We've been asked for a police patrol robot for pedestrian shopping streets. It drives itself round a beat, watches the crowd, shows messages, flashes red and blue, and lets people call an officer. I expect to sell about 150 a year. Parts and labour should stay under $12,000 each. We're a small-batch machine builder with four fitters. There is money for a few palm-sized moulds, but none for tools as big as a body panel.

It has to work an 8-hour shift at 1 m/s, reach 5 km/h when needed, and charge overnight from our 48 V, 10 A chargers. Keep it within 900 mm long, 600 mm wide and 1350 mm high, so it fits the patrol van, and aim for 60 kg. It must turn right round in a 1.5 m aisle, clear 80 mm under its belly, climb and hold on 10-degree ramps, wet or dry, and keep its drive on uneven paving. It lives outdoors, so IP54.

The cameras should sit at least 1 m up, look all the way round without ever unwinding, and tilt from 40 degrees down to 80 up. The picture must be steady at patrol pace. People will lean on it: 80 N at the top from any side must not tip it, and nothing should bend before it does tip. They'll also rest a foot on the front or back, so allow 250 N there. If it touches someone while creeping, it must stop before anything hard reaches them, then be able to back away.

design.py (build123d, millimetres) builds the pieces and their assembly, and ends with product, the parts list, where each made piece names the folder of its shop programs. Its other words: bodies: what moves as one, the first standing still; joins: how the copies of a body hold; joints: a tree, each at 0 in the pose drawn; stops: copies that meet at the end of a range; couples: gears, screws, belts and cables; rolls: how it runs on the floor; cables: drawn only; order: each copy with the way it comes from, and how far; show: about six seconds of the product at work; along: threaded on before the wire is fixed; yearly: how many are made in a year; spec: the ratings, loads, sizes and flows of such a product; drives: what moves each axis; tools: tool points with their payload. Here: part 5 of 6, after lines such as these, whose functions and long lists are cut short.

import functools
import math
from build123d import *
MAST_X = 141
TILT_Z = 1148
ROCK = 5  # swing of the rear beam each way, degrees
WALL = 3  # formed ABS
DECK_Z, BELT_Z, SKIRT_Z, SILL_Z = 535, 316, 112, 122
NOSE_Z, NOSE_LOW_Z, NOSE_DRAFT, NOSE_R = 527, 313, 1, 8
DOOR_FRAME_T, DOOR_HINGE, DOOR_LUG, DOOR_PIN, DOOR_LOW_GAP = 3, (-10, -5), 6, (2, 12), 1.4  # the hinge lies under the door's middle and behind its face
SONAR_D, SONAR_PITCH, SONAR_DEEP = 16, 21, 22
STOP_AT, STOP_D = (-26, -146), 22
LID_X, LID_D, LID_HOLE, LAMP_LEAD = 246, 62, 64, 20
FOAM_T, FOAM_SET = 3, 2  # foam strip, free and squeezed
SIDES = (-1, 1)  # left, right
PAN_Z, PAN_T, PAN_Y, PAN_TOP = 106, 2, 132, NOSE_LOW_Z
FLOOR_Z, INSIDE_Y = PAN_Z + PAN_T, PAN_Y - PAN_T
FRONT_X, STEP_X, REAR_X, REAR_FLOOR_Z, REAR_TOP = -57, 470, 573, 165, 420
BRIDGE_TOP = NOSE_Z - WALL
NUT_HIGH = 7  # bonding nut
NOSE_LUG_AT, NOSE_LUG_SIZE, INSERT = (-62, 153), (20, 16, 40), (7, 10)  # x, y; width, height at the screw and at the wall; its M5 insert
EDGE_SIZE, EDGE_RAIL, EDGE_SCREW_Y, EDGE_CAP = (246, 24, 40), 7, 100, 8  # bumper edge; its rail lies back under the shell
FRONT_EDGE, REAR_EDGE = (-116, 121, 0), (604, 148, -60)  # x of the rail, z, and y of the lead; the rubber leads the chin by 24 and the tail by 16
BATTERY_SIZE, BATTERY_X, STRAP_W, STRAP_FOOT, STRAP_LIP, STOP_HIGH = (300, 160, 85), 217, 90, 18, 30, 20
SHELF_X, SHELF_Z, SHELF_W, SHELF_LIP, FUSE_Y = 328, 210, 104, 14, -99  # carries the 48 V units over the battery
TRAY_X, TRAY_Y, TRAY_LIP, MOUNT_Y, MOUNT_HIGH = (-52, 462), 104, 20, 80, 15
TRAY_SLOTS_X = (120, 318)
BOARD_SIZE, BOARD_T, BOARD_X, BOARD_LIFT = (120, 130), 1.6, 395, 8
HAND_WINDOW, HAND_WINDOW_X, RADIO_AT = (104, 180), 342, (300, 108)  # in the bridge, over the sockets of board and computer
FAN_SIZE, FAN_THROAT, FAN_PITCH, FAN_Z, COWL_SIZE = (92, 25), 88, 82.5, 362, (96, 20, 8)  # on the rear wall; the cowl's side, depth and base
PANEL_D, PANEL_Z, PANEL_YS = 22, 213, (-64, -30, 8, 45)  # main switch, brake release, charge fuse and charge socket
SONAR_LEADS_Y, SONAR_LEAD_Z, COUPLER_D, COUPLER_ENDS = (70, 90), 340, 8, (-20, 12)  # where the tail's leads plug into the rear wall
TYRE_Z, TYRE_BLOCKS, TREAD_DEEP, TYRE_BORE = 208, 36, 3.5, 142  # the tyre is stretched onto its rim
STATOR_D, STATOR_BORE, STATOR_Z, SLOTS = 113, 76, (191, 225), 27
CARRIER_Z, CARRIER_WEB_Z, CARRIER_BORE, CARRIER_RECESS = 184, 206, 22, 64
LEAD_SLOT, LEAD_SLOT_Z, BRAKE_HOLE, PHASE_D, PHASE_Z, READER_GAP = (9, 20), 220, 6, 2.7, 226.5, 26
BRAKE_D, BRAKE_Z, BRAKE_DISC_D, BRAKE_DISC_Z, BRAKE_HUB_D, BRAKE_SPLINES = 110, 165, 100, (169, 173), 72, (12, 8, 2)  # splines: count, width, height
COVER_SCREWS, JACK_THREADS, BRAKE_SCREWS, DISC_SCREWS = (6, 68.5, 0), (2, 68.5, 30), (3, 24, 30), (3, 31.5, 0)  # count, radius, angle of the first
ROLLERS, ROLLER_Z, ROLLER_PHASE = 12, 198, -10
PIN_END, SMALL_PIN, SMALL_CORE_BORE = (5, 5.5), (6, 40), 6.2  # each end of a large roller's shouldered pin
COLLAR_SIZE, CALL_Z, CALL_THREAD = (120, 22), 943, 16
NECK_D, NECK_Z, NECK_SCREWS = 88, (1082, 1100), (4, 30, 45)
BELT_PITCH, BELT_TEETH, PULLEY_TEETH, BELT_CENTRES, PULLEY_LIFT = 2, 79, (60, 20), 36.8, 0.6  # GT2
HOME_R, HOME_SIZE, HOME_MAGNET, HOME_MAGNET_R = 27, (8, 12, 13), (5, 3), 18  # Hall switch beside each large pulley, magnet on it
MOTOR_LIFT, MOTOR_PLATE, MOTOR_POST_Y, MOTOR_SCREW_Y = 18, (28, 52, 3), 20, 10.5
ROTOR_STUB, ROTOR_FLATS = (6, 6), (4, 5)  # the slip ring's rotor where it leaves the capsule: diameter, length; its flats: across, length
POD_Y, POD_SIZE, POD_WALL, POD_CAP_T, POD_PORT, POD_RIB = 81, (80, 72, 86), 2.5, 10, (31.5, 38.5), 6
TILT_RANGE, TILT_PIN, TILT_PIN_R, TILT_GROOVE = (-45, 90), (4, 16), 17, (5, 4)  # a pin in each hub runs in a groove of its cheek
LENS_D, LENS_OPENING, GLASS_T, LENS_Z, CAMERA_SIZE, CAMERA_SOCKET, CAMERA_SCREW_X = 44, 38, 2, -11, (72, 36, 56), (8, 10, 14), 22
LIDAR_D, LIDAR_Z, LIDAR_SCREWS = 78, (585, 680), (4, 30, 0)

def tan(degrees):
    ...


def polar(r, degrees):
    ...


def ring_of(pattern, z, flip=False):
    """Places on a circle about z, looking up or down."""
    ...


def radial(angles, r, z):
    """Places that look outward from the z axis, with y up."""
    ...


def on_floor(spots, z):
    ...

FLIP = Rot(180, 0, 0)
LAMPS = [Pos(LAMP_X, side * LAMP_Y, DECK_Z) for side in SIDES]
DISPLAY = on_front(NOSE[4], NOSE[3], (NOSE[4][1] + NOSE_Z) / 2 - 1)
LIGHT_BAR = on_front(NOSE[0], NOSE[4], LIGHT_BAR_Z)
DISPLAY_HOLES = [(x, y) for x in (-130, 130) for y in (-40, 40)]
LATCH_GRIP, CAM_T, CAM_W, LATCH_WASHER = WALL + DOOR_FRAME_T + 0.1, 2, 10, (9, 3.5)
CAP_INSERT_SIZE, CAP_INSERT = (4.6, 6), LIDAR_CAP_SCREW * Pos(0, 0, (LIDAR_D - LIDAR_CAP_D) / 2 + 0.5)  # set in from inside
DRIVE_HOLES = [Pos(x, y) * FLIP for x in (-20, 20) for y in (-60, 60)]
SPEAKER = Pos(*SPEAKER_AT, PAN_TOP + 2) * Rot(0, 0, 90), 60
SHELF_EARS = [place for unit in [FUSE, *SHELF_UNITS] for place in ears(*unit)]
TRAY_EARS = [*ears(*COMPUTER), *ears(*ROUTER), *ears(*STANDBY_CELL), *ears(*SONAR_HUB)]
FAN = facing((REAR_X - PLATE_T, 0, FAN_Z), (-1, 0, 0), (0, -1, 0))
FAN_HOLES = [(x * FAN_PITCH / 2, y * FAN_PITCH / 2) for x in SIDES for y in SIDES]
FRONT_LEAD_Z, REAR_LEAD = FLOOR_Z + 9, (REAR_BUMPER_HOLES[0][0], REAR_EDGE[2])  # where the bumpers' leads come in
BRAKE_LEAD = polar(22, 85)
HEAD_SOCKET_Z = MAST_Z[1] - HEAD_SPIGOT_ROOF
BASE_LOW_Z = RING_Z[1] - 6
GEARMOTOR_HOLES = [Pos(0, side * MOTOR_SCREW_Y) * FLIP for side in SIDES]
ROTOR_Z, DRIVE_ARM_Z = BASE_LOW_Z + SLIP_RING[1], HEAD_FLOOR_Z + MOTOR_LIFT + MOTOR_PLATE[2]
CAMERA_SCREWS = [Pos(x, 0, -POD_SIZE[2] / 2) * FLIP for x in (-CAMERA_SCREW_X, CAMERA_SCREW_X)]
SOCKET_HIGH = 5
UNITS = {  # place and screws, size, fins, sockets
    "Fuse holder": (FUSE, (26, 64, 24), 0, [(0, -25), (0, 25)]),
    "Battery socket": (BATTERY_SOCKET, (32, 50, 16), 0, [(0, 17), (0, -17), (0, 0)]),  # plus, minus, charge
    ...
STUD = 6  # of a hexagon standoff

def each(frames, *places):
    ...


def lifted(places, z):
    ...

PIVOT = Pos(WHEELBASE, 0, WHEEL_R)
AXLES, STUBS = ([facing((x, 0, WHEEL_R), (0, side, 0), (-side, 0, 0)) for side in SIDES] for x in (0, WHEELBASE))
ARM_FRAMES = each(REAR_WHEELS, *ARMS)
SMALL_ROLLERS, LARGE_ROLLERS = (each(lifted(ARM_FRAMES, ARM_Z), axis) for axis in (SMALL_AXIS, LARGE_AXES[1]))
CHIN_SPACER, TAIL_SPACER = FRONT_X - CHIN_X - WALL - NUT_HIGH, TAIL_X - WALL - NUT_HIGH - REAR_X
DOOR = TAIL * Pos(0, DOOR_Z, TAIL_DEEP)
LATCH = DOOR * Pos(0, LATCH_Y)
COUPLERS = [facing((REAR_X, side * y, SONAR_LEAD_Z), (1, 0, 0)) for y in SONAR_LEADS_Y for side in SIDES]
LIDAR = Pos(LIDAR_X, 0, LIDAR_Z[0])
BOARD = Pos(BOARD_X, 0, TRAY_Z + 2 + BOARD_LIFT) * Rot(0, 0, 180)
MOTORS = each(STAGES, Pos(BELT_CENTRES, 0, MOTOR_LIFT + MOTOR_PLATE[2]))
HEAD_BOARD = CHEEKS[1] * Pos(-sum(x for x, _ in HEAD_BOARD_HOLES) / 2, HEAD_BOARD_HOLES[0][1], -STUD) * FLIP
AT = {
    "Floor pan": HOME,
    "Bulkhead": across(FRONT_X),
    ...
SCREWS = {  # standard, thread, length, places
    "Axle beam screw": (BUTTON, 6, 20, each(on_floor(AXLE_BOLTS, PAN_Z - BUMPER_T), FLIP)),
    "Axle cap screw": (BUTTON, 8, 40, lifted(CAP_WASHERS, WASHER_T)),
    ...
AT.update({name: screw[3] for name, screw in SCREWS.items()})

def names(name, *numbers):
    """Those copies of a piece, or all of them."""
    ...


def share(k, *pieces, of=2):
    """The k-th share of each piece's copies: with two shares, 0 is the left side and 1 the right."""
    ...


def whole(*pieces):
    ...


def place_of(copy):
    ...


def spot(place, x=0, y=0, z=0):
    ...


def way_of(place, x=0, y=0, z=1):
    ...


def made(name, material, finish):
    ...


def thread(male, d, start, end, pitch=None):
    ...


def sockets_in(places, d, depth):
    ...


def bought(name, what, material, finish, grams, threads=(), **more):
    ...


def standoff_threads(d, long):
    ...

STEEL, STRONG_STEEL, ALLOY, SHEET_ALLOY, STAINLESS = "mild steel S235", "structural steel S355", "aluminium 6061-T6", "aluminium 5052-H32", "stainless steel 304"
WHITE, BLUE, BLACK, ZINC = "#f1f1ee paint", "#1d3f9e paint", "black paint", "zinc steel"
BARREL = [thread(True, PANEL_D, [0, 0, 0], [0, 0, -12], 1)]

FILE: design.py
MADE = [
    *[(name, "ABS", WHITE) for name in ("Left panel", "Right panel", "Deck", "Nose", "Chin", "Tail", "Antenna lid")],
    *[(name, "resin", WHITE) for name in ("Pedestal", "Lidar cap", "Charge door", "Door frame")],
    *[(name, STEEL, BLACK) for name in ("Floor pan", "Bulkhead", "Rear floor", "Nose floor", "Shelf", "Post", "Cross tube", "Rail", "Mast bearer", "Outrigger", "Battery clamp")],
    *[(name, STRONG_STEEL, BLACK) for name in ("Front bumper", "Rear bumper")],
    *[(name, ALLOY, "aluminium") for name in ("Bridge", "Axle beam", "Rear beam", "Pivot fork", "Stator carrier", "Hub spacer", "Mast foot", "Head spigot", "Lidar post", "Motor plate", "Pod hub", "Wheel trim")],
    *[(name, ALLOY, "black anodised aluminium") for name in ("Motor bell", "Motor cover", "Roller hub")],
    ("Roller arm", "aluminium 7075-T6", "aluminium"),
    *[(name, ALLOY, WHITE) for name in ("Mast", "Camera ring", "Pan base", "Neck", "Head floor", "Cheek", "Pod front", "Pod back")],
    *[(name, ALLOY, BLUE) for name in ("Mast collar", "Mast cap")],
    *[(name, SHEET_ALLOY, WHITE) for name in ("Head cover", "Left hood", "Right hood")],
    *[(name, SHEET_ALLOY, "aluminium") for name in ("Tray", "Display bracket", "Battery hatch")],
    *[(name, "steel C45", ZINC) for name in ("Motor axle", "Stub axle", "Pivot pin")],
    *[(name, "TPU", "#55595d rubber") for name in ("Roller tread", "Small roller tread")],  # 90 Shore A, a grade that bonds to nylon
    *[(name, "acrylic", "#0b0d12 plastic") for name in ("Display window", "Ring window")],  # smoked
    *[(name, "foam", "black foam") for name in ("Lamp gasket", "Lidar gasket", "Hatch gasket")],  # soft closed-cell EPDM
    *[(name, "foam", "black foam") for name in ("Battery pad", "Skirt seal", "Well seal", "Nose seal", "Baffle seal")],  # closed-cell EPDM
    *[(name, "foam", "light grey foam") for name in ("Shield seal", "Deck seal")],
    *[(name, "ABS", "black plastic") for name in ("Wheel cover", "Lamp pad", "Skirt filler", "Bulge filler", "Rear baffle", "Nose lug")],
    ("Axle cap", STRONG_STEEL, ZINC), ("Tilt shaft", "stainless steel 303", "stainless steel"), ("Pod body", "aluminium 6063-T6", WHITE),
    ("Ring carrier", "PETG", "black plastic"), ("Roller core", "PA6-GF30", "black plastic"), ("Small roller core", "PA6", "black plastic"), ("Latch cam", STAINLESS, "stainless steel"), ("Control board", "FR4", "green plastic"),
    *[(name, STEEL, BLACK) for name in ("Mast post", "Tie tube", "Mast brace", "Bearer pad", "Filter holder")],
    *[(name, "stainless steel 303", "stainless steel") for name in ("Roller pin", "Drive tube")],
    ("Drive arm", SHEET_ALLOY, "aluminium"),
]
HUB_STATOR, HEAD_MOTOR = "wound hub motor stator 113 x 34, 27 slots, 48 V 350 W", "stepper motor NEMA 11, 12 V 0.7 A, with planetary gearbox 14:1"
HUB_BRAKE, LIGHT = "thin spring-applied holding brake 20 N m with splined hub, 110 x 19, 12 V 12 W", "LED light bar with depth camera 12 V 6 W"
CAPSULE = "capsule slip ring 12.4 mm, 12 ways, 2 A, with two flats on its rotor"
BOUGHT = [
    bought("Rivet nut", "rivet nut M5, flat head, steel", "steel", ZINC, 2, [thread(False, 5, [0, 0, 1], [0, 0, -11])]),
    bought("Bonding nut", "bonding fastener M5, female collar on a 24 mm head", STAINLESS, "stainless steel", 5, [thread(False, 5, [0, 0, NUT_HIGH], [0, 0, 0.4])]),
    bought("Chin spacer", f"hexagon standoff M5 x {CHIN_SPACER}, male-female", "steel", ZINC, 26, standoff_threads(5, CHIN_SPACER)),
    bought("Tail spacer", f"hexagon standoff M5 x {TAIL_SPACER}, male-female", "steel", ZINC, 18, standoff_threads(5, TAIL_SPACER)),
    bought("Battery stop", f"hexagon standoff M5 x {STOP_HIGH}, male-female", "steel", ZINC, 7, standoff_threads(5, STOP_HIGH)),
    bought("Guide pin", "locating pin 8 x 28 with a taper and an M5 stud", STAINLESS, "stainless steel", 10, [thread(True, 5, [0, 0, 0], [0, 0, -STUD])]),
    bought("Motor post", f"hexagon standoff M3 x {MOTOR_LIFT}, male-female", "steel", ZINC, 3, standoff_threads(3, MOTOR_LIFT)),
    bought("Head post", f"hexagon standoff M3 x {STUD}, male-female", "steel", ZINC, 1, standoff_threads(3, STUD)),
    bought("Lug insert", "threaded insert M5, 7 x 10", "brass", "brass", 1.5, sockets_in([Pos(0, 0, INSERT[1])], 5, INSERT[1])),
    bought("Cap insert", "threaded insert M3, 4.6 x 6", "brass", "brass", 0.5, sockets_in([Pos(0, 0, CAP_INSERT_SIZE[1])], 3, CAP_INSERT_SIZE[1])),
    bought("Latch stud", "quarter-turn stud 5 x 6 with a coin slot, two flats and an M4 end", STAINLESS, "blackened steel", 3, [thread(True, 4, [0, 0, -LATCH_GRIP - CAM_T + 0.2], [0, 0, -13])]),
    bought("Latch washer", "rubber washer 5 x 9 x 3.5", "rubber EPDM", "black rubber", 0.2),
    bought("Sealing washer", "bonded washer 4 x 9 x 1, stainless with an EPDM lip", STAINLESS, "stainless steel", 0.3),
    bought("Cap washer", "bonded washer 8 x 14 x 1, stainless with an EPDM lip", STAINLESS, "stainless steel", 0.7),
    bought("Chin plug", "push-in blanking cap for a 6 mm hole", "PA6", "black plastic", 0.3),
    bought("Cable bush", "push-in sealing grommet for an 8 mm hole, 3 mm panel, 2.5 mm cable", "rubber EPDM", "black rubber", 0.5),
    bought("Drain valve", "push-in duckbill drain for an 8 mm hole", "rubber EPDM", "black rubber", 0.6),
    bought("Axle plug", "rubber sealing plug for a bore of 11", "rubber EPDM", "black rubber", 1),
    bought("Seam seal", "self-adhesive EPDM sponge P-profile 7 x 20, cut to length", "foam", "light grey foam", 8),
    bought("Axle seal", "self-adhesive closed-cell foam ring 18 x 34 x 3", "foam", "black foam", 0.3),
    bought("Lid seal", "self-adhesive closed-cell foam ring 58 x 76 x 3", "foam", "black foam", 1),
    bought("Collar seal", "self-adhesive closed-cell foam ring 98 x 113 x 3", "foam", "black foam", 1),
    bought("Stub pin", "slotted spring pin ISO 8752 4 x 30, heavy duty", "spring steel", "blackened steel", 2),
    bought("Pan seal", "oiled felt ring 34 x 40 x 1.2", "felt", "grey felt", 0.15),
    bought("Tilt seal", "oiled felt ring 22 x 28 x 2.4", "felt", "grey felt", 0.2),
    bought("Hood spacer", "spacer sleeve 3.2 x 6 x 3", "aluminium", "aluminium", 0.2),
    bought("Panel nut", "panel nut M22 x 1", "brass", "nickel", 4, [thread(False, PANEL_D, [0, 0, 0], [0, 0, 3], 1)]),
    bought("Coupler nut", "panel nut M8 x 1", "brass", "nickel", 1.5, [thread(False, COUPLER_D, [0, 0, 0], [0, 0, 3], 1)]),
    *[bought(name, f"external circlip DIN 471 for a shaft of {d}", "spring steel", "blackened steel", 1) for name, d in (("Pivot clip", 16), ("Carrier clip", 22), ("Cover clip", 20), ("Pan clip", 20))],
    bought("Motor key", "parallel key DIN 6885 A 6 x 6 x 16", "steel C45", "steel", 4),
    bought("Pivot bush", "flanged composite bush 16 x 18 x 12", "bronze", "bronze", 6),
    bought("Roller bush", "sintered bronze bush 8 x 12 x 10", "sintered bronze", "bronze", 4),
    bought("Buffer", "rubber buffer 20 x 12 with M6 stud", "rubber NR", "black rubber", 9, [thread(True, 6, [0, 0, 0], [0, 0, -10])]),
    bought("Tray mount", "vibration mount 15 x 15, M5 male-female", "rubber NR", "black rubber", 8, [thread(True, 5, [0, 0, 0], [0, 0, -10]), *sockets_in([Pos(0, 0, MOUNT_HIGH)], 5, 7)]),
    bought("Shaft seal", "radial shaft seal 20 x 32 x 5", "rubber NBR", "black rubber", 6),
    bought("Tyre", "solid-filled block-tread tyre 10 x 3.3 for a 146 rim", "rubber NR", "#737b84 rubber", 1700),
    bought("Stator core", HUB_STATOR, "electrical steel", "steel", 720),
    bought("Stator coils", HUB_STATOR, "copper", "copper", 450),
    bought("Magnet ring", "hub motor rotor ring 128 x 114 x 34, 30 magnets", "steel", "nickel", 660),
    bought("Brake body", HUB_BRAKE, "steel", "blackened steel", 720, sockets_in(ring_of(BRAKE_SCREWS, CARRIER_Z), 4, 9)),
    bought("Brake hub", HUB_BRAKE, "steel", "steel", 140, sockets_in(ring_of(DISC_SCREWS, BRAKE_Z, flip=True), 4, BRAKE_DISC_Z[1] - BRAKE_Z)),
    bought("Brake disc", HUB_BRAKE, "steel", "steel", 70),
    bought("Encoder reader", "magnetic encoder reader with Hall outputs, 5 V, 1024 lines", "FR4", "green plastic", 10),
    bought("Encoder ring", "magnetic pole ring 52 x 68 x 3", "ferrite", "dark grey plastic", 20),
    bought("Bumper edge", "safety contact edge 246 x 24 x 40, hollow, on an aluminium rail, 5 to switch and 20 of overtravel, with an 8k2 end resistor", "rubber EPDM", "black rubber", 190, sockets_in([Pos(x, 0) * FLIP for x in (-EDGE_SCREW_Y, EDGE_SCREW_Y)], 4, EDGE_RAIL)),
    bought("Battery", "flat lithium-ion battery pack 48 V 30 Ah with protection board, thermistor and a blind-mate plug on top", "ABS", "#27456e plastic", 9000),
    bought("Battery socket", "floating blind-mate drawer connector, 3 poles, 60 V 50 A, touch-proof", "PA6-GF30", "black plastic", 60),
    bought("Standby cell", "lithium-ion standby pack 12 V 2.6 Ah with charger, protection board and thermistor", "ABS", "#27456e plastic", 190),
    bought("Charge guard", "ideal diode module 60 V 30 A, 5 milliohm, with a common minus terminal, in a finned case", "aluminium", "black anodised aluminium", 60),
    bought("Charge fuse", "panel fuse holder 22 mm, IP67, with fuse 10 x 38, 80 V 15 A", "PA6-GF30", "black plastic", 35, BARREL),
    bought("Edge monitor", "two-channel safety relay for 8k2 contact edges, 12 V 1 W", "PC", "yellow plastic", 80),
    bought("Fuse holder", "fuse holder with fuse 58 V 40 A", "PA6-GF30", "black plastic", 50),
    bought("Converter", "DC-DC converter 48 V to 12 V 15 A, short-circuit proof", "aluminium", "aluminium", 280),
    bought("Contactor", "DC contactor 60 V 50 A, coil 12 V 3 W", "PA6-GF30", "black plastic", 190),
    bought("Servo drive", "two-channel hub servo drive 48 V, 15 A rated, 30 A peak, CAN, with inrush limiter, 12 V logic supply, enable and two direction locks", "aluminium", "black anodised aluminium", 480,
           sockets_in(DRIVE_HOLES, 4, 8)),
    bought("Computer", "fanless computer 12 V 40 W with audio amplifier and a satellite receiver that feeds an active antenna", "aluminium", "dark grey paint", 1500),
    bought("Router", "4G and Wi-Fi router with gigabit switch 12 V 6 W", "steel", "dark grey paint", 330),
    bought("Inertial unit", "inertial sensor unit 5 V, USB", "aluminium", "#d9731a paint", 30),
    bought("Fan", "fan 92 x 25, 12 V 4 W, 33 l/s free, 75 Pa shut, IP55", "PBT-GF30", "black plastic", 100),
    bought("Filter mat", "washable open-cell filter mat 22 x 288 x 8, 30 ppi", "foam", "dark grey foam", 1.5),
    bought("Outlet cowl", "gravity flap vent 96 x 96 with four M4 inserts", "ABS", "black plastic", 50, sockets_in(each(on_floor(FAN_HOLES, 0), FLIP), 4, COWL_SIZE[2])),
    bought("Speaker", "waterproof speaker 50 mm, 8 ohm 5 W", "ABS", "black plastic", 70),
    bought("Microphone", "electret microphone 10 mm with membrane", "aluminium", "aluminium", 1),
    bought("Display", "LED matrix display module 288 x 112, 12 V 12 W", "PC", "black plastic", 300, sockets_in([Pos(x, y) * FLIP for x, y in DISPLAY_HOLES], 4, 8)),
    bought("Light bar", LIGHT, "aluminium", "black paint", 220),
    bought("Light bar lens", LIGHT, "PC", "#d8dde0 plastic", 5),
    bought("Sonar", "twin-head ultrasonic sensor 12 V, RS-485, IP67, with an M8 socket", "ABS", "#dfe0de plastic", 18),
    bought("Sonar coupler", "M8 panel feed-through connector, 4 poles, IP67", "brass", "nickel", 9, [thread(True, COUPLER_D, [0, 0, 0], [0, 0, -12], 1)]),
    bought("Sonar hub", "passive splitter connector, six M8 sockets and a trunk, 4 poles", "PA6-GF30", "black plastic", 60),
    bought("Stop button", "latching mushroom stop button 22 mm, two normally closed contacts, 24 V 5 A, IP67", STAINLESS, "stainless steel", 45, BARREL),
    bought("Main switch", "main switch and resettable circuit breaker 22 mm, 60 V 30 A, IP67", "PA6-GF30", "red plastic", 45, BARREL),
    bought("Brake release", "key switch 22 mm, one closed and one open contact, 24 V 3 A, IP67", "zinc", "nickel", 45, BARREL),
    bought("Charge socket", "charge socket 22 mm, 60 V 20 A, IP67, with a contact that the plug opens", "zinc", "nickel", 35, BARREL),
    bought("Head socket", "keyed circular socket 22 mm, 26 ways, 3 A", "zinc", "nickel", 30, BARREL),
    bought("Call button", "mushroom push button 16 mm, 24 V, with a plug-in back", "PC", "#f1f1ee plastic", 15, [thread(True, CALL_THREAD, [0, 0, 0], [0, 0, -12], 1)]),
    bought("Satellite antenna", "active satellite patch antenna 76 x 8", "ABS", "black plastic", 60),
    bought("Radio antenna", "adhesive 4G and Wi-Fi antenna for metal surfaces", "ABS", "black plastic", 10),
    bought("Lamp base", "LED warning lamp 12 V 6 W, 140 x 84", "ABS", "chrome", 110),
    bought("Red lens", "red prism lens for a warning lamp", "PC", "#c8101e plastic", 45),
    bought("Blue lens", "blue prism lens for a warning lamp", "PC", "#1436a8 plastic", 45),
    bought("Lidar", "16-beam lidar sensor 12 V 9 W, Ethernet", "aluminium", "black plastic", 650, sockets_in(ring_of(LIDAR_SCREWS, 0, flip=True), 4, 8)),
    bought("Ring camera", "wide-angle board camera 5 V 1 W, USB", "FR4", "black plastic", 8),
    bought("Ring lamp", "red and blue LED indicator module 5 V 0.5 W", "PC", "red plastic", 4),
    bought("Slip ring", CAPSULE, "ABS", "black plastic", 9),
    bought("Slip ring rotor", CAPSULE, "PBT-GF30", "black plastic", 3),
    bought("Spindle bush", "flanged dry-running polymer bush 6 x 7 x 4.5", "acetal (POM)", "dark grey plastic", 0.1),
    bought("Large pulley", "timing pulley GT2, 60 teeth, 6 mm belt, bore 12", "aluminium 6061", "aluminium", 28, sockets_in(radial([0], 10, 12.5), 4, 4)),
    bought("Small pulley", "timing pulley GT2, 20 teeth, 6 mm belt, bore 5", "aluminium 6061", "aluminium", 6, sockets_in(radial([0], 8, 12.5), 4, 5.5)),
    bought("Belt", f"timing belt GT2, 6 wide, endless, {BELT_TEETH * BELT_PITCH} long", "rubber", "black rubber", 1.2, flexible=True),
    bought("Gearmotor", HEAD_MOTOR, "steel", "blackened steel", 165, sockets_in(GEARMOTOR_HOLES, 3, 6)),
    bought("Gearmotor shaft", HEAD_MOTOR, "steel", "steel", 4),
    bought("Home switch", "Hall home switch 5 V", "PC", "black plastic", 1),
    bought("Head board", "two-axis stepper controller board 12 V 1.5 A with network switch", "FR4", "green plastic", 18),
    bought("Day camera", "zoom block camera 12 V 4 W", "steel", "black paint", 230, sockets_in(lifted(CAMERA_SCREWS, -POD_WALL), 3, 6)),
    bought("Thermal camera", "thermal camera core with lens 12 V 3 W", "aluminium", "black paint", 170, sockets_in(lifted(CAMERA_SCREWS, -POD_WALL), 3, 6)),
    bought("Pod glass", "coated camera window 43.6 x 2", "glass", "#0b0d12 plastic", 8),
    bought("Thermal window", "coated germanium window 43.6 x 2", "germanium", "#0b0d12 plastic", 16),  # glass would stop the heat rays
]
# All ball bearings have two rubber seals. Those of the hub motors have C3 play, and their outer rings are pressed in with retaining compound, which holds them in the warm aluminium.
BEARING_USES = {"Cover": "6004", "Bell": "6003", "Hub": "6203", "Pan": "6804", "Tilt": "6801"}
STANDARD = {
    **{name: f"{norm} M{d}x{long}" for name, (norm, d, long, _) in SCREWS.items()},
    **{f"{use} bearing {ring}": f"BEARING {size}" for use, size in BEARING_USES.items() for ring in ("inner", "outer")},
    "Strap nut": "CLINCH M5", "Hatch nut": f"STANDOFF M5x{PAN_T + FOAM_SET}", "Tray nut": "CLINCH M4", "Unit nut": "CLINCH M4", "Rear floor nut": "CLINCH M6", "Mast seal": "ORING 80x2.5", "Home magnet": "MAGNET 5x3",
    **{name: f"ISO2338 {d}x{long}" for name, (d, long) in (("Small roller pin", SMALL_PIN), ("Tilt pin", TILT_PIN), ("Door pin", DOOR_PIN))},  # stainless
    "Board standoff": "STANDOFF M3x10", "Holder standoff": "STANDOFF M4x8", "Latch nut": "ISO4032 M4", "Hub nut": "ISO7040 M12", "Hub washer": "ISO7089 M12",
}
PIECES = {name: entry for group in [*[made(*row) for row in MADE], *BOUGHT, {name: {"bought": what} for name, what in STANDARD.items()}] for name, entry in group.items()}
PIECES["Lamp screw"]["finish"] = "stainless steel"

# ---------------------------------------------------------------- what moves
HANDS = ("left", "right")
ROLLER_NAMES, SMALL_NAMES = ([f"{hand} {kind} {k + 1}" for hand in HANDS for k in range(ROLLERS)] for kind in ("roller", "small roller"))
BODIES = {"frame": ["Floor pan-1"], "rear beam": whole("Rear beam", "Pivot bush", "Stub axle", "Stub pin", "Hub bearing inner", "Hub spacer", "Hub washer", "Hub nut")}
for k, hand in enumerate(HANDS):
    BODIES[f"{hand} drive wheel"] = [*share(k, "Motor bell", "Motor cover", "Magnet ring", "Brake hub", "Brake disc", "Encoder ring", "Shaft seal", "Cover bearing outer", "Bell bearing outer", "Tyre", "Disc screw", "Motor cover screw"),
                                     *share(k, "Wheel cover", "Wheel trim", "Trim screw", of=4)]
    BODIES[f"{hand} rear wheel"] = [*share(k, "Roller hub", "Hub bearing outer", "Roller arm", "Roller pin", "Small roller pin", "Arm screw"), *share(2 + k, "Wheel cover", "Wheel trim", "Trim screw", of=4)]
BODIES.update({name: share(k, "Roller core", "Roller tread", "Roller bush", of=2 * ROLLERS) for k, name in enumerate(ROLLER_NAMES)})
BODIES.update({name: share(k, "Small roller core", "Small roller tread", of=2 * ROLLERS) for k, name in enumerate(SMALL_NAMES)})
BODIES["head"] = [*whole("Neck", "Pan bearing outer", "Head floor", "Cheek", "Tilt bearing outer", "Belt", "Motor post", "Motor plate", "Gearmotor", "Home switch", "Head post", "Head board", "Head cover", "Tilt seal", "Neck screw",
                         "Cheek screw", "Blanking screw", "Head cover screw", "Gearmotor screw", "Motor plate screw", "Drive arm", "Drive tube", "Slip ring rotor"), *names("Board screw", 5, 6)]
BODIES["pods"] = [*whole("Tilt shaft", "Tilt bearing inner", "Pod body", "Pod hub", "Pod front", "Pod back", "Pod glass", "Thermal window", "Tilt pin", "Day camera", "Thermal camera", "Hood spacer", "Left hood", "Right hood", "Pod hub screw",
                         "Pod set screw", "Camera screw", "Pod screw", "Hood screw"), "Large pulley-2", "Pulley screw-2", "Home magnet-2"]
BODIES.update(door=whole("Charge door", "Latch washer"), latch=whole("Latch stud", "Latch cam", "Latch nut"))
for k, axis in enumerate(("pan", "tilt")):
    BODIES[f"{axis} pinion"] = [*share(k, "Gearmotor shaft", "Small pulley"), f"Pulley screw-{3 + k}"]


def hinge(name, on, moves, at, axis, **more):
    return {"name": name, "type": "hinge", "on": on, "moves": moves, "at": at, "axis": axis, **more}

JOINTS = [
    *[hinge(f"{hand} drive", "frame", f"{hand} drive wheel", spot(AXLES[k], z=TYRE_Z), [0, -1, 0]) for k, hand in enumerate(HANDS)],
    hinge("rocker", "frame", "rear beam", spot(PIVOT), [1, 0, 0], range=[-ROCK, ROCK], holds_by="load"),  # the ground sets it
    *[hinge(f"{hand} rear", "rear beam", f"{hand} rear wheel", spot(STUBS[k], z=ROLLER_Z), [0, -1, 0]) for k, hand in enumerate(HANDS)],
    *[hinge(name, f"{name.split()[0]} rear wheel", name, spot(axis), way_of(axis)) for name, axis in zip(ROLLER_NAMES + SMALL_NAMES, LARGE_ROLLERS + SMALL_ROLLERS)],
    hinge("pan", "frame", "head", [MAST_X, 0, sum(NECK_Z) / 2], [0, 0, 1]),
    hinge("tilt", "head", "pods", [MAST_X, 0, TILT_Z], [0, 1, 0], range=list(TILT_RANGE)),
    *[hinge(f"{axis} motor", "head", f"{axis} pinion", spot(MOTORS[k]), way_of(MOTORS[k])) for k, axis in enumerate(("pan", "tilt"))],
    hinge("door", "frame", "door", spot(DOOR, 0, *DOOR_HINGE), way_of(DOOR, 1, 0, 0), range=[0, 90], holds_by="hand", after={"latch": 90}),
    hinge("latch", "door", "latch", spot(LATCH, z=-WALL / 2), way_of(LATCH), range=[0, 90], holds_by=["Latch washer-1", "Latch cam-1"]),
]


def paired(how, first, second):
    """Joins copy by copy; a shorter list is stretched over the longer."""
    count = max(len(first), len(second))
    return [[first[k * len(first) // count], second[k * len(second) // count], how] for k in range(count)]


def joined(how, *pairs):
    return [join for a, b in pairs for join in paired(how, names(a) if a in AT else [a], names(b) if b in AT else [b])]


# The seams of the frame, and the joints of the motor covers, the camera ring, the head cover, the pod caps and the call button get a bead of sealant, which is left off
JOINS = [
    # MIG welds
    *joined("weld", ("Bulkhead", "Floor pan"), ("Rear floor", "Floor pan"), ("Nose floor", "Floor pan"), ("Shelf", "Floor pan"), ("Post", "Floor pan"), ("Post", "Rail"),
            ("Mast post", "Floor pan"), ("Mast post", "Rail"), ("Bearer pad", "Mast bearer")),
    *paired("weld", names("Cross tube", 1, 1, 2, 2), names("Post", 1, 3, 2, 4)),
    *paired("weld", names("Tie tube"), names("Mast post", 1, 3)),
    *paired("weld", names("Mast brace") * 2, names("Post", 1, 3) + names("Mast post", 1, 3)),
    *paired("weld", names("Outrigger", 1, 3, 2, 4), names("Mast post", 2, 4) + names("Post", 2, 4)),
    *paired("weld", names("Mast bearer") * 4, names("Rail", 1, 1, 2, 2) + names("Mast post")),
    *paired("crimp", names("Rivet nut"), names("Rail") * 3 + names("Cross tube", 1, 1, 2, 2)),
    *joined("press", ("Strap nut", "Battery hatch"), ("Hatch nut", "Floor pan"), ("Rear floor nut", "Rear floor"), ("Tray nut", "Tray"), ("Board standoff", "Tray"), ("Holder standoff", "Nose floor"),
            ("Pivot bush", "Rear beam"), ("Stub axle", "Rear beam"), ("Stub pin", "Rear beam"), ("Roller bush", "Roller core"), ("Axle plug", "Motor axle"),
            ("Cover bearing outer", "Motor cover"), ("Bell bearing outer", "Motor bell"), ("Shaft seal", "Motor cover"), ("Roller pin", "Roller arm"), ("Small roller pin", "Roller arm"), ("Tilt pin", "Pod hub"),
            ("Hub bearing outer", "Roller hub"), ("Pan bearing outer", "Neck"), ("Tilt bearing outer", "Cheek"), ("Tyre", "Motor bell"), ("Spindle bush", "Pan base")),
    *paired("press", names("Roller pin"), [arm for k in (0, 1) for arms in [share(k, "Roller arm")] for arm in arms[1:] + arms[:1]]),
    *paired("press", names("Unit nut"), ["Shelf-1"] * len(SHELF_EARS) + ["Nose floor-1"] * 2),
    *joined("snap", ("Pivot clip", "Pivot pin"), ("Carrier clip", "Motor axle"), ("Pan clip", "Pan base"), ("Cover clip", "Motor axle"), ("Drain valve", "Skirt filler"), ("Mast seal", "Mast collar"),
            ("Chin plug", "Chin")),
    *joined("overmould", ("Roller tread", "Roller core"), ("Small roller tread", "Small roller core")),
    *paired("glue", names("Bonding nut"), ["Left panel-1"] * 4 + ["Right panel-1"] * 4 + ["Nose-1"] * 4 + ["Chin-1"] * 4 + ["Tail-1"] * 4),
    *paired("glue", names("Sonar"), ["Nose-1"] * 2 + ["Tail-1"] * 4),
    *paired("snap", names("Cable bush"), ["Bulkhead-1", "Rear floor-1"]),
    *joined("glue", ("Pan seal", "Pan base"), ("Tilt seal", "Cheek"), ("Latch washer", "Charge door"), ("Skirt filler", "Floor pan"), ("Bulge filler", "Floor pan"), ("Skirt seal", "Floor pan"),
            ("Deck seal", "Deck"), ("Lid seal", "Satellite antenna"), ("Collar seal", "Mast collar"), ("Lidar gasket", "Nose"), ("Home magnet", "Large pulley"), ("Well seal", "Floor pan"),
            ("Axle seal", "Floor pan"), ("Hatch gasket", "Floor pan"), ("Nose seal", "Nose floor"), ("Rear baffle", "Rear floor"), ("Baffle seal", "Rear baffle"),
            ("Nose lug", "Nose"), ("Door pin", "Door frame"), ("Mast", "Mast foot")),
    *[join for seal in ("Shield seal", "Seam seal") for join in paired("glue", names(seal), ["Left panel-1", "Right panel-1"])],
    *paired("glue", names("Home switch"), ["Head floor-1", "Cheek-1"]),
    *joined("glue", ("Display window", "Nose"), ("Light bar", "Nose"), ("Light bar lens", "Light bar"), ("Door frame", "Tail"), ("Microphone", "Nose floor"), ("Battery pad", "Battery"),
            ("Satellite antenna", "Bridge"), ("Radio antenna", "Bridge"), ("Lamp pad", "Bridge"), ("Antenna lid", "Satellite antenna"), ("Lug insert", "Nose lug"), ("Cap insert", "Lidar cap"), ("Stator core", "Stator carrier"),
            ("Magnet ring", "Motor bell"), ("Encoder ring", "Motor bell"), ("Encoder reader", "Stator carrier"), ("Ring window", "Camera ring"), ("Ring camera", "Ring carrier"),
            ("Ring lamp", "Ring carrier"), ("Ring carrier", "Mast cap"), ("Pod glass", "Pod front-1"), ("Thermal window", "Pod front-2")),
]

# ---------------------------------------------------------------- wiring
# 48 V, 30 A peak: battery > battery socket > 40 A fuse > main switch > contactor > servo drive > three single wires of 2.5 mm2 (FEP) to each stator; the minus returns from the drive to the battery.
#   The main switch trips before the fuse and is reset behind the door. The converter hangs on the contactor's inlet, so it stays alive after a stop.
#   Charging, 10 A: 20 A socket > 15 A fuse behind the door > charge guard (an ideal diode, so the socket's pins are dead; it loses 0.5 W and warms by 7 K) > the battery socket's charge pole.
#   It returns from the battery socket's minus pole, which charge and load share > the guard's common minus terminal > the charge socket's minus, in 2.5 mm2.
# 12 V, 15 A: converter > control board, whose fused outlets feed computer, router, lidar, display, light bar, sonars, fan, edge monitor, standby cell, the drive's logic and the head (through the slip ring).
#   The board's transistors flash the two warning lamps. 3.3 V for its controller is made on the board; 5 V for ring cameras, ring lamps and inertial unit comes from the computer.
# Mean draw on patrol, W: computer 40, head 16, display 12, lidar 9, router 6, light bar 6, lamps 6, brakes 6 (held at half voltage), sonars 4, contactor 3, fan 4, drive logic 2, edge monitor 1.
#   That is 115, or 128 ahead of the converter; rolling at 1 m/s adds 30. At 158 W nine tenths of the battery's 1440 Wh last 8.2 hours.
# Cooling: filter mat > nose floor > along the tray > fan > flap vent > the tail's underside. 8 l/s carry off the 86 W that stay inside at 6 K over the outside air.
# Stop, two channels without a relay:
#   first contact of the stop button > charge socket's contact > brake release's closed contact > contactor coil > the controller's first transistor;
#   second contact > the drive's enable, the head's steppers and both brakes > the controller's second transistor, which lifts the brakes only once the drive holds.
#   When that contact opens, a third transistor opens with it, and the brakes' coils empty from the minus into the 12 V rail within 10 ms.
#   Diodes keep this from the enable and the steppers, and each stepper has its own 1 A fuse and its own 2 A way of the slip ring; three ways share the minus.
#   The controller reads both channels, and doesn't start if they differ.
# Bumpers: each edge > edge monitor > the drive's lock for that direction. Pressed, cut or shorted, an edge stops travel toward it, and the robot can back off.
#   An edge switches after 5, and then gives 19 (front) or 11 (rear) before the shell strikes, and 8 before the door's latch does. Monitor and drive take 30 ms together.
#   Near whatever its lidar and sonars see the robot slows to 0.3 m/s, and stops in 17; it reverses at only 0.1 m/s, since braking then unloads the drive wheels, and stops in 5.
#   Where the way falls by more than 2 degrees, it creeps forward near them at no more than 0.2 m/s, and reverses at no more than 0.05 m/s. Near people it turns by no more than 16 degrees a second.
# Brake release: the key switch behind the door drops the contactor and feeds both brakes from the standby cell, so that the robot can be pushed with a flat battery or a latched stop.
# Signals: each wheel encoder > servo drive; drive <> control board by CAN; control board <> computer by its serial port; head and computer > router > antennas;
#   lidar, speaker, microphone, call button, satellite antenna, the light bar's depth camera > computer; head board > both steppers, both home switches and both cameras.
#   Each sonar > a cord with an M8 plug at both ends > sonar hub > control board; those of the tail are plugged onto couplers in the rear wall as the tail goes on.
# A hub motor's wires end in single plugs that pass its axle's hole: at the drive, and for the brake in line beside it. All are reached through the hatch.
# The leads of mast and antennas are plugged in before the nose goes on, and those of nose, lidar and lamps through the bridge's window before the deck does.
#   The far ends for lamps, call button and head are drawn out through their holes and plugged onto them.
# The harness is tied to the posts and the tray's lips every 150, with slack at drive, nose, tail, lamps, call button and head; ties and slack are left off
PLUGS = {  # on the control board
    **{name: (-49, y) for name, y in zip(("stop", "contactor", "display", "light bar", "sonars"), range(-42, 43, 21))},
    **{name: (49, y) for name, y in zip(("supply", "computer", "head", "lidar", "router"), range(-42, 43, 21))},
    **{name: (x, -56) for name, x in zip(("left brake", "right brake", "release", "cell", "charger"), range(-38, 39, 19))},
    **{name: (x, 56) for name, x in zip(("edges", "drive", "red lamp", "blue lamp", "fan"), range(-38, 39, 19))},
}
RISER_X = TRAY_X[1] + 16  # leads come up behind the tray
WALL_RUN_Y = INSIDE_Y - 12  # leads along the pan's wall, clear of hatch and tray


def cable(d, colour, *corners, bodies=("frame", "frame")):
    """A cable along straight runs with rounded corners; its second half may lie on another body."""
    points, through = [Vector(*c) for c in corners], []
    runs = [b - a for a, b in zip(points, points[1:])]
    for k, point in enumerate(points):
        body, before, after = bodies[2 * k >= len(points) - 1], runs[max(k - 1, 0)], runs[min(k, len(runs) - 1)]
        room = min(before.length * (0.48 + 0.5 * (k == 1)), after.length * (0.48 + 0.5 * (k == len(runs) - 1)))
        back = min(4 * d * max(tan(before.get_angle(after) / 2), 0.3), room) if 0 < k < len(runs) else 0
        for run, step in ((before, -back), (after, back))[: 1 + bool(back)]:
            through.append([body, [round(v, 2) for v in point + run.normalized() * step], [round(v, 4) for v in run.normalized()]])
    return {"d": d, "finish": f"{colour} rubber", "through": through}


def socket(name, k, high):
    """A unit's socket and the point above it."""
    (place, _), size, _, sockets = UNITS[name]
    x, y, z = spot(place, *sockets[k], size[2] + SOCKET_HIGH)
    return [(x, y, z), (x, y, high)]


def plug(name, high):
    x, y, z = spot(BOARD, *PLUGS[name], BOARD_T)
    return [(x, y, z), (x, y, high)]


def link(d, colour, start, *rest):
    """From one terminal, over any corners, down to another."""
    return cable(d, colour, *start, *rest[:-1], *rest[-1][::-1])


def hub_cables(k):
    side, axle, (foot, bend) = SIDES[k], AXLES[k], socket("Servo drive", k, 172)
    inside = lambda *points: [spot(axle, *point) for point in points]
    coil = lambda i: polar(STATOR_BORE / 2 + 4.2, (7 - i) * 360 / SLOTS)
    return [
        *[cable(PHASE_D, colour, *[(x, y - u, z) for x, y, z in (foot, bend)], (385, side * WALL_RUN_Y - u, 172), (50, side * WALL_RUN_Y - u, 172),
                *inside((u, 62, 42), (u, -1.5, 42), (u, -1.5, PHASE_Z), (u, 22, PHASE_Z), (*coil(i), PHASE_Z)))
          for i, colour in zip((-1, 0, 1), ("yellow", "green", "blue")) for u in [i * (PHASE_D + 0.1)]],
        cable(2.5, "grey", (foot[0] + 4, *foot[1:]), (foot[0] + 4, foot[1], 180), (385, side * WALL_RUN_Y, 180), (50, side * WALL_RUN_Y, 180),
              *inside((-1.4, 53, 54), (-1.4, 1.6, 54), (-1.4, 1.6, LEAD_SLOT_Z - 3), (-1.4, 20, LEAD_SLOT_Z - 3), (-21, 20, LEAD_SLOT_Z - 3), (-21, 20, STATOR_Z[1]))),
        cable(2.5, "black", *plug(f"{HANDS[k]} brake", 350 + 4 * k), (RISER_X, side * 98, 350 + 4 * k), (RISER_X, side * 98, 186), (385, side * WALL_RUN_Y, 186), (50, side * WALL_RUN_Y, 186),
              *inside((1.4, 59, 64), (1.4, 1.6, 64), (1.4, 1.6, LEAD_SLOT_Z - 3), (*BRAKE_LEAD, LEAD_SLOT_Z - 3), (*BRAKE_LEAD, CARRIER_Z))),
    ]


def side_cables(k):
    side, sonars, (inner, outer) = SIDES[k], AT["Sonar"], COUPLER_ENDS
    behind = lambda place, far: [spot(place, 0, SONAR_PITCH / 2, -SONAR_DEEP), spot(place, 0, SONAR_PITCH / 2, -far)]
    beside, back = side * (POD_Y - CAMERA_SIZE[1] / 2 - 3), MAST_X + CAMERA_SIZE[0] / 2 + 6
    drip_loop = [(x, side * WALL_RUN_Y, z) for x, z in ((420, 440), (420, 380), (395, 380), (395, 436))]
    return [
        link(2.5, "grey", behind(sonars[k], 60), (-70, side * 78, 426), (210, side * 78, 426), socket("Sonar hub", k, 426)),
        *[link(2.5, "grey", behind(sonars[2 + i], far), [spot(COUPLERS[i], z=z) for z in (outer, outer + 20)]) for i, far in ((k, 38), (k + 2, 70))],
        *[link(2.5, "grey", [spot(COUPLERS[i], z=z) for z in (inner, inner - 20)], (510, side * 70, 400 + 4 * i), socket("Sonar hub", 2 + i, 400 + 4 * i)) for i in (k, k + 2)],
        link(3, ("red", "blue")[k], [spot(LAMPS[k], z=FOAM_SET - SOCKET_HIGH), spot(LAMPS[k], z=-60)], *drip_loop, plug(("red lamp", "blue lamp")[k], 436)),
        link(2.5, "black", [(RADIO_AT[0] + 20, side * y, BRIDGE_TOP + 3) for y in (RADIO_AT[1] - 8, 70)], (RADIO_AT[0] + 20, side * 70, 422), socket("Router", 3 + 2 * k, 422)),
        cable(2.5, "black", spot(HEAD_BOARD, -6 + 12 * k, -10, BOARD_T + 6), spot(HEAD_BOARD, -6 + 12 * k, -10, 27), (MAST_X, side * 2, TILT_Z + 22), (MAST_X, side * 2, TILT_Z),
              (MAST_X, beside, TILT_Z), (back, beside, TILT_Z), (back, side * (POD_Y - CAMERA_SOCKET[1] / 2), TILT_Z), bodies=("head", "pods")),
    ]


HEAD_SOCKET_ENDS = (HEAD_SOCKET_Z - 6, HEAD_SOCKET_Z + 20)


def ring_cables(k):
    camera, lamp = AT["Ring camera"][k], AT["Ring lamp"][k]
    x, y, z = spot(camera, 0, -3, -25)
    return [
        cable(3, "black", spot(camera, 0, -3), (x, y, z), (x, y, HEAD_SOCKET_ENDS[1])),
        link(3, "black", [(x, y, HEAD_SOCKET_ENDS[0]), (x, y, 470)], socket("Computer", k, 410)),
        cable(1.5, "red", spot(camera, 11, -6, 2.5), spot(lamp, -7, -6, 4)),
    ]


def panel_lead(k, to, y=0, z=0):
    """The back of a part behind the door, and the point that its lead runs forward to."""
    return [(x, PANEL_YS[k] + y, PANEL_Z + z) for x in (REAR_X - 30, to)]


CABLES = [
    link(6, "red", socket("Battery socket", 0, 260), *[(SHELF_X - 70, y, z) for y, z in ((-60, 260), (FUSE_Y, 230), (FUSE_Y, 152))], socket("Fuse holder", 0, 152)),
    link(6, "red", panel_lead(0, 480, -4), (425, -95, PANEL_Z), (425, -95, 152), socket("Fuse holder", 1, 152)),
    link(6, "red", panel_lead(0, 425, 4), (425, -60, 296), socket("Contactor", 0, 296)),
    link(6, "red", socket("Contactor", 1, 302), socket("Servo drive", 2, 302)),
    link(6, "black", socket("Battery socket", 1, 258), socket("Servo drive", 3, 258)),
    link(5, "red", socket("Contactor", 0, 290), socket("Converter", 0, 290)),
    link(5, "black", socket("Servo drive", 3, 275), socket("Converter", 0, 275)),
    link(6, "red", socket("Battery socket", 2, 268), socket("Charge guard", 1, 268)),
    link(4, "black", socket("Battery socket", 1, 268), socket("Charge guard", 2, 268)),
    link(4, "red", panel_lead(3, 520, -4, -3), panel_lead(2, 520, 4)),
    link(4, "red", panel_lead(2, 505, -4), (460, 20, PANEL_Z), (400, 20, PANEL_Z), (400, 45, 274), socket("Charge guard", 0, 274)),
    link(4, "black", panel_lead(3, 415, 4, -3), (415, 49, 280), socket("Charge guard", 2, 280)),
    link(2.5, "yellow", panel_lead(3, RISER_X, z=5), (RISER_X, PANEL_YS[3], 372), plug("charger", 372)),
    link(4, "yellow", panel_lead(1, RISER_X), (RISER_X, PANEL_YS[1], 366), plug("release", 366)),
    link(4, "black", socket("Standby cell", 0, 396), plug("cell", 396)),
    link(6, "black", socket("Converter", 1, 366), plug("supply", 366)),
    link(2.5, "black", socket("Contactor", 2, 384), plug("contactor", 384)),
    link(4, "violet", socket("Servo drive", 4, 240), (RISER_X, 0, 265), (RISER_X, 0, 378), plug("drive", 378)),
    link(3, "yellow", socket("Edge monitor", 0, 255), socket("Servo drive", 5, 255)),
    link(2.5, "black", socket("Edge monitor", 1, 285), (TRAY_SLOTS_X[1], 76, 302), (TRAY_SLOTS_X[1], 76, 390), plug("edges", 390)),
    link(2.5, "black", [spot(FAN, z=FAN_SIZE[1]), spot(FAN, z=45)], (500, -45, FAN_Z), plug("fan", FAN_Z)),
    link(2.5, "grey", socket("Sonar hub", 6, 356), plug("sonars", 356)),
    link(5, "yellow", [(*STOP_AT, NOSE_Z - 40), (*STOP_AT, 455)], (0, -100, 440), (50, -86, 416), plug("stop", 416)),
    link(2.5, "yellow", [(FRONT_EDGE[0], 0, FRONT_EDGE[1]), (-109, 0, FRONT_EDGE[1])], (-98, 0, FRONT_LEAD_Z), (-38, 0, FRONT_LEAD_Z), (-38, 0, 260), (150, 90, 260), socket("Edge monitor", 3, 260)),
    link(2.5, "yellow", [(REAR_EDGE[0], REAR_EDGE[2], REAR_EDGE[1]), (*REAR_LEAD, REAR_EDGE[1])], (*REAR_LEAD, 190), (500, -15, 190), (490, -15, 264), socket("Edge monitor", 2, 264)),
    link(4, "black", [spot(DISPLAY, z=-WALL - NUT_HIGH), spot(DISPLAY, z=-60)], (30, 12, 418), plug("display", 418)),
    link(3, "black", [spot(LIGHT_BAR, z=-21), spot(LIGHT_BAR, z=-50)], (-70, 10, 414), plug("light bar", 414)),
    link(3, "grey", [spot(LIGHT_BAR, -40, 0, -21), spot(LIGHT_BAR, -40, 0, -50)], (-70, 40, 402), socket("Computer", 7, 402)),
    link(5, "black", plug("computer", 408), socket("Computer", 6, 408)),
    link(3, "black", plug("router", 400), socket("Router", 0, 400)),
    link(5, "blue", socket("Computer", 10, 408), socket("Router", 1, 408)),
    link(5, "blue", [spot(LIDAR, 4, 0), spot(LIDAR, 4, 0, -160)], socket("Computer", 5, LIDAR_Z[0] - 160)),
    link(3, "black", [spot(LIDAR, -4, 0), spot(LIDAR, -4, 0, -166)], plug("lidar", LIDAR_Z[0] - 166)),
    link(3, "black", [(LID_X, 0, BRIDGE_TOP), (LID_X, 0, 480)], socket("Computer", 4, 420)),
    link(2.5, "grey", [spot(SPEAKER[0], z=24), spot(SPEAKER[0], z=75)], (90, 92, 390), (200, 92, 400), socket("Computer", 11, 400)),
    link(2.5, "grey", [spot(AT["Microphone"][0], z=5), spot(AT["Microphone"][0], z=75)], (90, -92, 390), (190, -92, 404), socket("Computer", 8, 404)),
    link(3, "grey", socket("Inertial unit", 0, 240), (TRAY_SLOTS_X[0], 66, 250), (TRAY_SLOTS_X[0], 66, 406), socket("Computer", 11, 406)),
    link(2.5, "white", [spot(AT["Call button"][0], z=-16), spot(AT["Call button"][0], 12, 0, -28)], (MAST_X - 12, -12, 413), socket("Computer", 9, 413)),
    *[cable(4, colour, (MAST_X + x, 0, BASE_LOW_Z - 2), (MAST_X + x, 0, HEAD_SOCKET_ENDS[1])) for colour, x in (("black", -2.5), ("blue", 2.5))],
    link(4, "black", [(MAST_X - 2.5, 0, HEAD_SOCKET_ENDS[0]), (MAST_X - 2.5, 0, 426)], plug("head", 426)),
    link(4, "blue", [(MAST_X + 2.5, 0, HEAD_SOCKET_ENDS[0]), (MAST_X + 2.5, 0, 424)], socket("Router", 4, 424)),
    cable(3, "black", (MAST_X, 0, ROTOR_Z + ROTOR_STUB[1]), (MAST_X, 0, TILT_Z - 14), (MAST_X - 16, 9, TILT_Z - 2), spot(HEAD_BOARD, 0, 0, 20), spot(HEAD_BOARD, 0, 0, BOARD_T + 2), bodies=("head", "head")),
    cable(2.5, "black", spot(HEAD_BOARD, -18, 10, BOARD_T + 6), spot(HEAD_BOARD, -18, 10, 21), (MAST_X + BELT_CENTRES - 14, 8, TILT_Z + 21), bodies=("head", "head")),
    cable(2.5, "black", spot(HEAD_BOARD, 18, -10, BOARD_T + 6), spot(HEAD_BOARD, 18, -10, 21), (MAST_X - 34, 8, TILT_Z + 14), bodies=("head", "head")),
    cable(1.5, "grey", spot(AT["Home switch"][0], z=HOME_SIZE[2]), spot(AT["Home switch"][0], z=20), (MAST_X - 11, 20, TILT_Z - 18), spot(HEAD_BOARD, -6, 10, 14), spot(HEAD_BOARD, -6, 10, BOARD_T + 6), bodies=("head", "head")),
    cable(1.5, "grey", spot(AT["Home switch"][1], z=HOME_SIZE[2]), spot(AT["Home switch"][1], z=18), (MAST_X + 25, -20, TILT_Z + 41), spot(HEAD_BOARD, -18, -10, 20), spot(HEAD_BOARD, -18, -10, BOARD_T + 6), bodies=("head", "head")),
    *[lead for k in (0, 1) for lead in hub_cables(k) + side_cables(k)],
    *[lead for k in range(4) for lead in ring_cables(k)],
]

# ---------------------------------------------------------------- order of assembly
ABOVE, BELOW, AHEAD, BEHIND = [0, 0, 1], [0, 0, -1], [-1, 0, 0], [1, 0, 0]


def put(copies, way=None, travel=40, **more):
    return [{"put": copies, **({"from": way, "travel": travel} if way else {}), **more}]


def fit(copies, travel=None, sense=1):
    """Each copy comes along its own z axis; those that come the same way share a step."""
    ways = {}
    for copy in copies:
        name = copy.rpartition("-")[0]
        ways.setdefault((tuple(way_of(place_of(copy), z=sense)), name), []).append(copy)
    return [{"put": alike, "from": list(way), "travel": travel or (SCREWS[name][2] + 2 if name in SCREWS else 20)} for (way, name), alike in ways.items()]


def lowered(copies, back, *stations):
    """Each copy is let down into the open frame, moved across by way of the stations (x, y; None keeps it), and set along its own z axis."""
    steps = []
    for copy in copies:
        place = place_of(copy)
        here, path = spot(place, z=back), [way_of(place, z=back)]
        for station in [*[(x, y, None) for x, y in stations], (None, None, DECK_Z + 100)]:
            there = [a if b is None else b for a, b in zip(here, station)]
            path, here = path + [[round(b - a, 3) for a, b in zip(here, there)]] * (here != there), there
        steps += put([copy], path=path)
    return steps


def group(name, *steps):
    return [{"group": name, "steps": [step for some in steps for step in some]}]


def clip_on(copy):
    return put([copy], way_of(place_of(copy)), 42)


def hub_motor(k):
    one, out, inward = lambda *pieces: share(k, *pieces), [0, SIDES[k], 0], [0, -SIDES[k], 0]
    stator, bell, cover, motor = (f"{HANDS[k]} {part}" for part in ("stator", "bell", "motor cover", "hub motor"))
    return [
        *group(stator, put(one("Stator carrier")), put(one("Stator core", "Stator coils"), out), put(one("Brake body", "Brake hub", "Brake disc"), inward), fit(one("Brake screw")), put(one("Encoder reader"), out)),
        *group(bell, put(one("Motor bell")), put(one("Bell bearing inner", "Bell bearing outer"), inward, 70), put(one("Encoder ring"), inward, 60), put(one("Magnet ring"), inward, 55), put(one("Tyre"), inward, 80)),
        *group(cover, put(one("Motor cover")), put(one("Cover bearing inner", "Cover bearing outer"), out, 30)),
        # A mandrel in the axle's open bore guides the bell's bearing, so the magnets stay off the stator.
        *group(motor, put(one("Motor axle")), put(one("Motor key"), ABOVE, 10), put([f"@{stator}"], out, 85), clip_on(*one("Carrier clip")), put([f"@{cover}"], inward, 100), put(one("Cover clip"), inward, 75),
               put(one("Shaft seal"), inward, 75), fit(one("Disc screw")), put([f"@{bell}"], out, 85), fit(one("Motor cover screw")), put(one("Axle plug"), out, 12)),
    ]


def roller_wheel(k):
    """The arms are strung on each other's pins to two half rings. These slide together on two parallel pins, and the ring goes onto the hub."""
    one, out, inward, ring, steps = lambda *pieces: share(k, *pieces), [0, SIDES[k], 0], [0, -SIDES[k], 0], f"{HANDS[k]} roller ring", []
    for half in (0, 1):
        first, chain = k * ROLLERS + half * ROLLERS // 2, []
        for i in range(first, first + ROLLERS // 2):
            part, large, small = lambda name: share(i, name, of=2 * ROLLERS), way_of(LARGE_ROLLERS[i]), way_of(SMALL_ROLLERS[i])
            steps += group(ROLLER_NAMES[i], put(part("Roller core")), put(part("Roller tread"), large, 35), put(part("Roller bush"), large, 25))
            steps += group(SMALL_NAMES[i], put(part("Small roller core")), put(part("Small roller tread"), small, 30))
            steps += group(f"roller arm {i + 1}", put(part("Roller arm")), put([f"@{SMALL_NAMES[i]}"], way_of(ARM_FRAMES[i], 0, 1, 0), 25), put(part("Small roller pin"), small, 42),
                           put(part("Roller pin"), large, 10), put([f"@{ROLLER_NAMES[i]}"], large, 28))
            chain += put([f"@roller arm {i + 1}"], way_of(LARGE_ROLLERS[i - 1]) if chain else None, 15)
        steps += group(f"{ring} half {half + 1}", chain)
    steps += group(ring, put([f"@{ring} half 1"]), put([f"@{ring} half 2"], way_of(LARGE_ROLLERS[first - 1]), 15))
    bearings = [share(2 * k + i, "Hub bearing inner", "Hub bearing outer", of=4) for i in (0, 1)]
    return steps + group(f"{HANDS[k]} roller wheel", put(one("Roller hub")), put(bearings[0], inward, 20), put(one("Hub spacer"), out, 50), put(bearings[1], out), put([f"@{ring}"], inward, 60),
                         fit(one("Arm screw")))


def head_drive(k):
    motor = share(k, "Gearmotor", "Gearmotor shaft")
    return group(f"{('pan', 'tilt')[k]} drive", put(motor), fit(share(k, "Motor plate"), 25, -1), fit(share(k, "Gearmotor screw")), fit(share(k, "Small pulley"), 20, -1), fit([f"Pulley screw-{3 + k}"], 8))


def pod(k):
    one = lambda *pieces: share(k, *pieces)
    return [
        *group(f"{HANDS[k]} pod front", put(one("Pod front")), fit([("Pod glass-1", "Thermal window-1")[k]])),
        *group(f"{HANDS[k]} pod", put(one("Pod body")), put(one("Pod hub"), path=[[0, SIDES[k] * 6, 0], [-70, 0, 0]]), fit(one("Pod hub screw", "Tilt pin")),
               put([("Day camera-1", "Thermal camera-1")[k]], AHEAD, 90), fit(one("Camera screw")), put([f"@{HANDS[k]} pod front"], AHEAD, 20), fit(share(k, "Pod screw", of=4))),
    ]


NUTS, SHELL_SCREWS, UNIT_NUTS, UNIT_SCREWS, WASHERS = (names(name) for name in ("Bonding nut", "Shell screw", "Unit nut", "Unit screw", "Sealing washer"))
ORDER = [
    # the welded frame
    *group("shelf", put(["Shelf-1"]), fit(UNIT_NUTS[:len(SHELF_EARS)])),
    *put(["Floor pan-1"]), *put(names("Hatch nut"), ABOVE, 215), *put(["Bulkhead-1"], AHEAD, 10), *put(["Rear floor-1"], BEHIND, 120), *put(["@shelf"], ABOVE, 120), *put(whole("Post", "Mast post"), ABOVE, 210),
    *put(whole("Cross tube", "Tie tube", "Mast brace"), ABOVE, 230), *put(["Nose floor-1"], AHEAD, 170), *put(names("Rail"), ABOVE), *put(names("Mast bearer"), ABOVE, 90), *fit(names("Bearer pad")),
    *put(names("Outrigger", 1, 3), AHEAD, 20), *put(names("Outrigger", 2, 4), BEHIND, 20),
    *fit(names("Rivet nut")), *fit(UNIT_NUTS[len(SHELF_EARS):] + whole("Rear floor nut", "Cable bush")), *put(names("Holder standoff"), ABOVE),
    # its seals
    *[step for k, side in enumerate(SIDES) for copy in share(k, "Skirt filler", "Bulge filler", "Skirt seal", "Well seal", "Axle seal") for step in put([copy], [0, side, 0], 60)],
    *fit(whole("Drain valve", "Nose seal")), *put(["Rear baffle-1"], ABOVE, 220), *put(["Baffle seal-1"], ABOVE, 330), *put(["Hatch gasket-1"], BELOW, 10),
    # axles and bumpers
    *group("rear axle", put(["Rear beam-1"]), fit(names("Pivot bush")), fit(names("Stub axle"), 40), fit(names("Stub pin"), 35), put(["Pivot fork-1"], ABOVE), fit(["Pivot pin-1"], 60), put(["Pivot clip-1"], AHEAD, 8), fit(["Pin screw-1"])),
    *fit(names("Buffer")), *put(["@rear axle"], BELOW, 70), *fit(names("Fork screw")),
    *group("front bumper", put(["Front bumper-1"]), fit(["Bumper edge-1"]), fit(share(0, "Edge screw"))),
    *group("rear bumper", put(["Rear bumper-1"]), fit(["Bumper edge-2"]), fit(share(1, "Edge screw"))),
    *put(["Axle beam-1"], path=[[0, 0, 20], [240, 0, 0], [0, 0, 260], [0, -360, 0]]), *fit(whole("Main switch", "Brake release", "Charge fuse", "Charge socket", "Sonar coupler"), 35),
    *fit(names("Panel nut", 1, 2, 3, 4) + names("Coupler nut"), 32), *fit(whole("Outlet cowl", "Fan", "Fan screw")),
    # lower shells
    *group("chin", put(["Chin-1"]), fit(NUTS[12:16], 80), fit(names("Chin spacer"), 80), fit(names("Chin plug"))), *put(["@chin"], AHEAD, 90),
    *group("door", put(["Door frame-1"]), fit(whole("Charge door", "Door pin", "Latch stud")), fit(whole("Latch washer", "Latch cam"), 12, -1), fit(["Latch nut-1"])),
    *group("tail", put(["Tail-1"]), fit(NUTS[16:], 60), fit(names("Tail spacer"), 60), put(["@door"], AHEAD, 60), fit(names("Sonar")[2:])),
    *put(["@tail"], BEHIND, 60),
    *lowered(names("Spacer screw")[:4], 22, (40, 0)), *lowered(names("Spacer screw")[4:], 50, (520, 0)),
    *put(["@front bumper"], BELOW, 50), *fit(names("Axle beam screw")), *put(["@rear bumper"], BELOW), *fit(names("Bumper screw")),
    *[step for k, hand in enumerate(HANDS) for step in [
        *group(f"{hand} side", put([f"{hand.title()} panel-1"]), fit(NUTS[4 * k:4 * k + 4], 90), *[put([seal], [0, -SIDES[k], 0], 90) for seal in share(k, "Shield seal", "Seam seal")]),
        *put([f"@{hand} side"], [0, SIDES[k], 0], 130), *lowered(SHELL_SCREWS[4 * k:4 * k + 4], 20, (None, 0)),
        # wheels
        *hub_motor(k), *put([f"@{hand} hub motor"], [0, SIDES[k], 0], 150), *lowered(share(k, "Axle cap"), 70, (None, 0)), *fit(share(k, "Cap washer", "Axle cap screw")),
        *roller_wheel(k), *put([f"@{hand} roller wheel"], [0, SIDES[k], 0], 70), *fit(share(k, "Hub washer", "Hub nut"), 25)]],
    *fit(whole("Wheel cover", "Wheel trim", "Trim screw")),
    # electrics
    *fit(whole("Inertial unit", "Speaker", "Microphone")),
    *lowered(whole("Edge monitor", "Contactor", "Charge guard", "Battery socket", "Converter"), 70, (None, 0)), *fit(UNIT_SCREWS[2:-len(TRAY_EARS)]), *fit(names("Tray mount")),
    *group("tray", put(["Tray-1"]), fit(names("Tray nut")), fit(names("Board standoff"), 15, -1), fit(whole("Control board", "Computer", "Router", "Standby cell", "Sonar hub")),
           fit(names("Board screw")[:4] + UNIT_SCREWS[-len(TRAY_EARS):])),
    *put(["@tray"], path=[[0, 0, 15], [-600, 0, 0]]), *fit(names("Tray screw")),
    # bridge, mast, nose and deck; for service the deck slides up the mast again
    *group("bridge", put(["Bridge-1"]), fit(whole("Satellite antenna", "Lid seal", "Radio antenna", "Lamp pad"))), *put(["@bridge"], ABOVE), *fit(whole("Locating screw", "Bridge screw")),
    *fit(whole("Mast foot", "Foot screw")), *put(["Mast-1"], ABOVE, 60), *fit(names("Mast screw")),
    *group("display", put(["Display bracket-1"]), fit(whole("Display", "Display screw"))),
    *[step for k, hand in enumerate(HANDS) for step in group(f"{hand} lug", put(share(k, "Nose lug")), fit(share(k, "Lug insert"), 15, -1))],
    *group("nose", put(["Nose-1"]), *[put([f"@{hand} lug"], BELOW, 50) for hand in HANDS], fit(NUTS[8:12]), put(["@display"], way_of(DISPLAY, z=-1), 30), fit(SHELL_SCREWS[8:]),
           put(whole("Light bar", "Light bar lens"), way_of(LIGHT_BAR, z=-1), 30), fit(["Display window-1", "Sonar-1", "Sonar-2"]), fit(["Stop button-1", "Panel nut-5"], 45)),
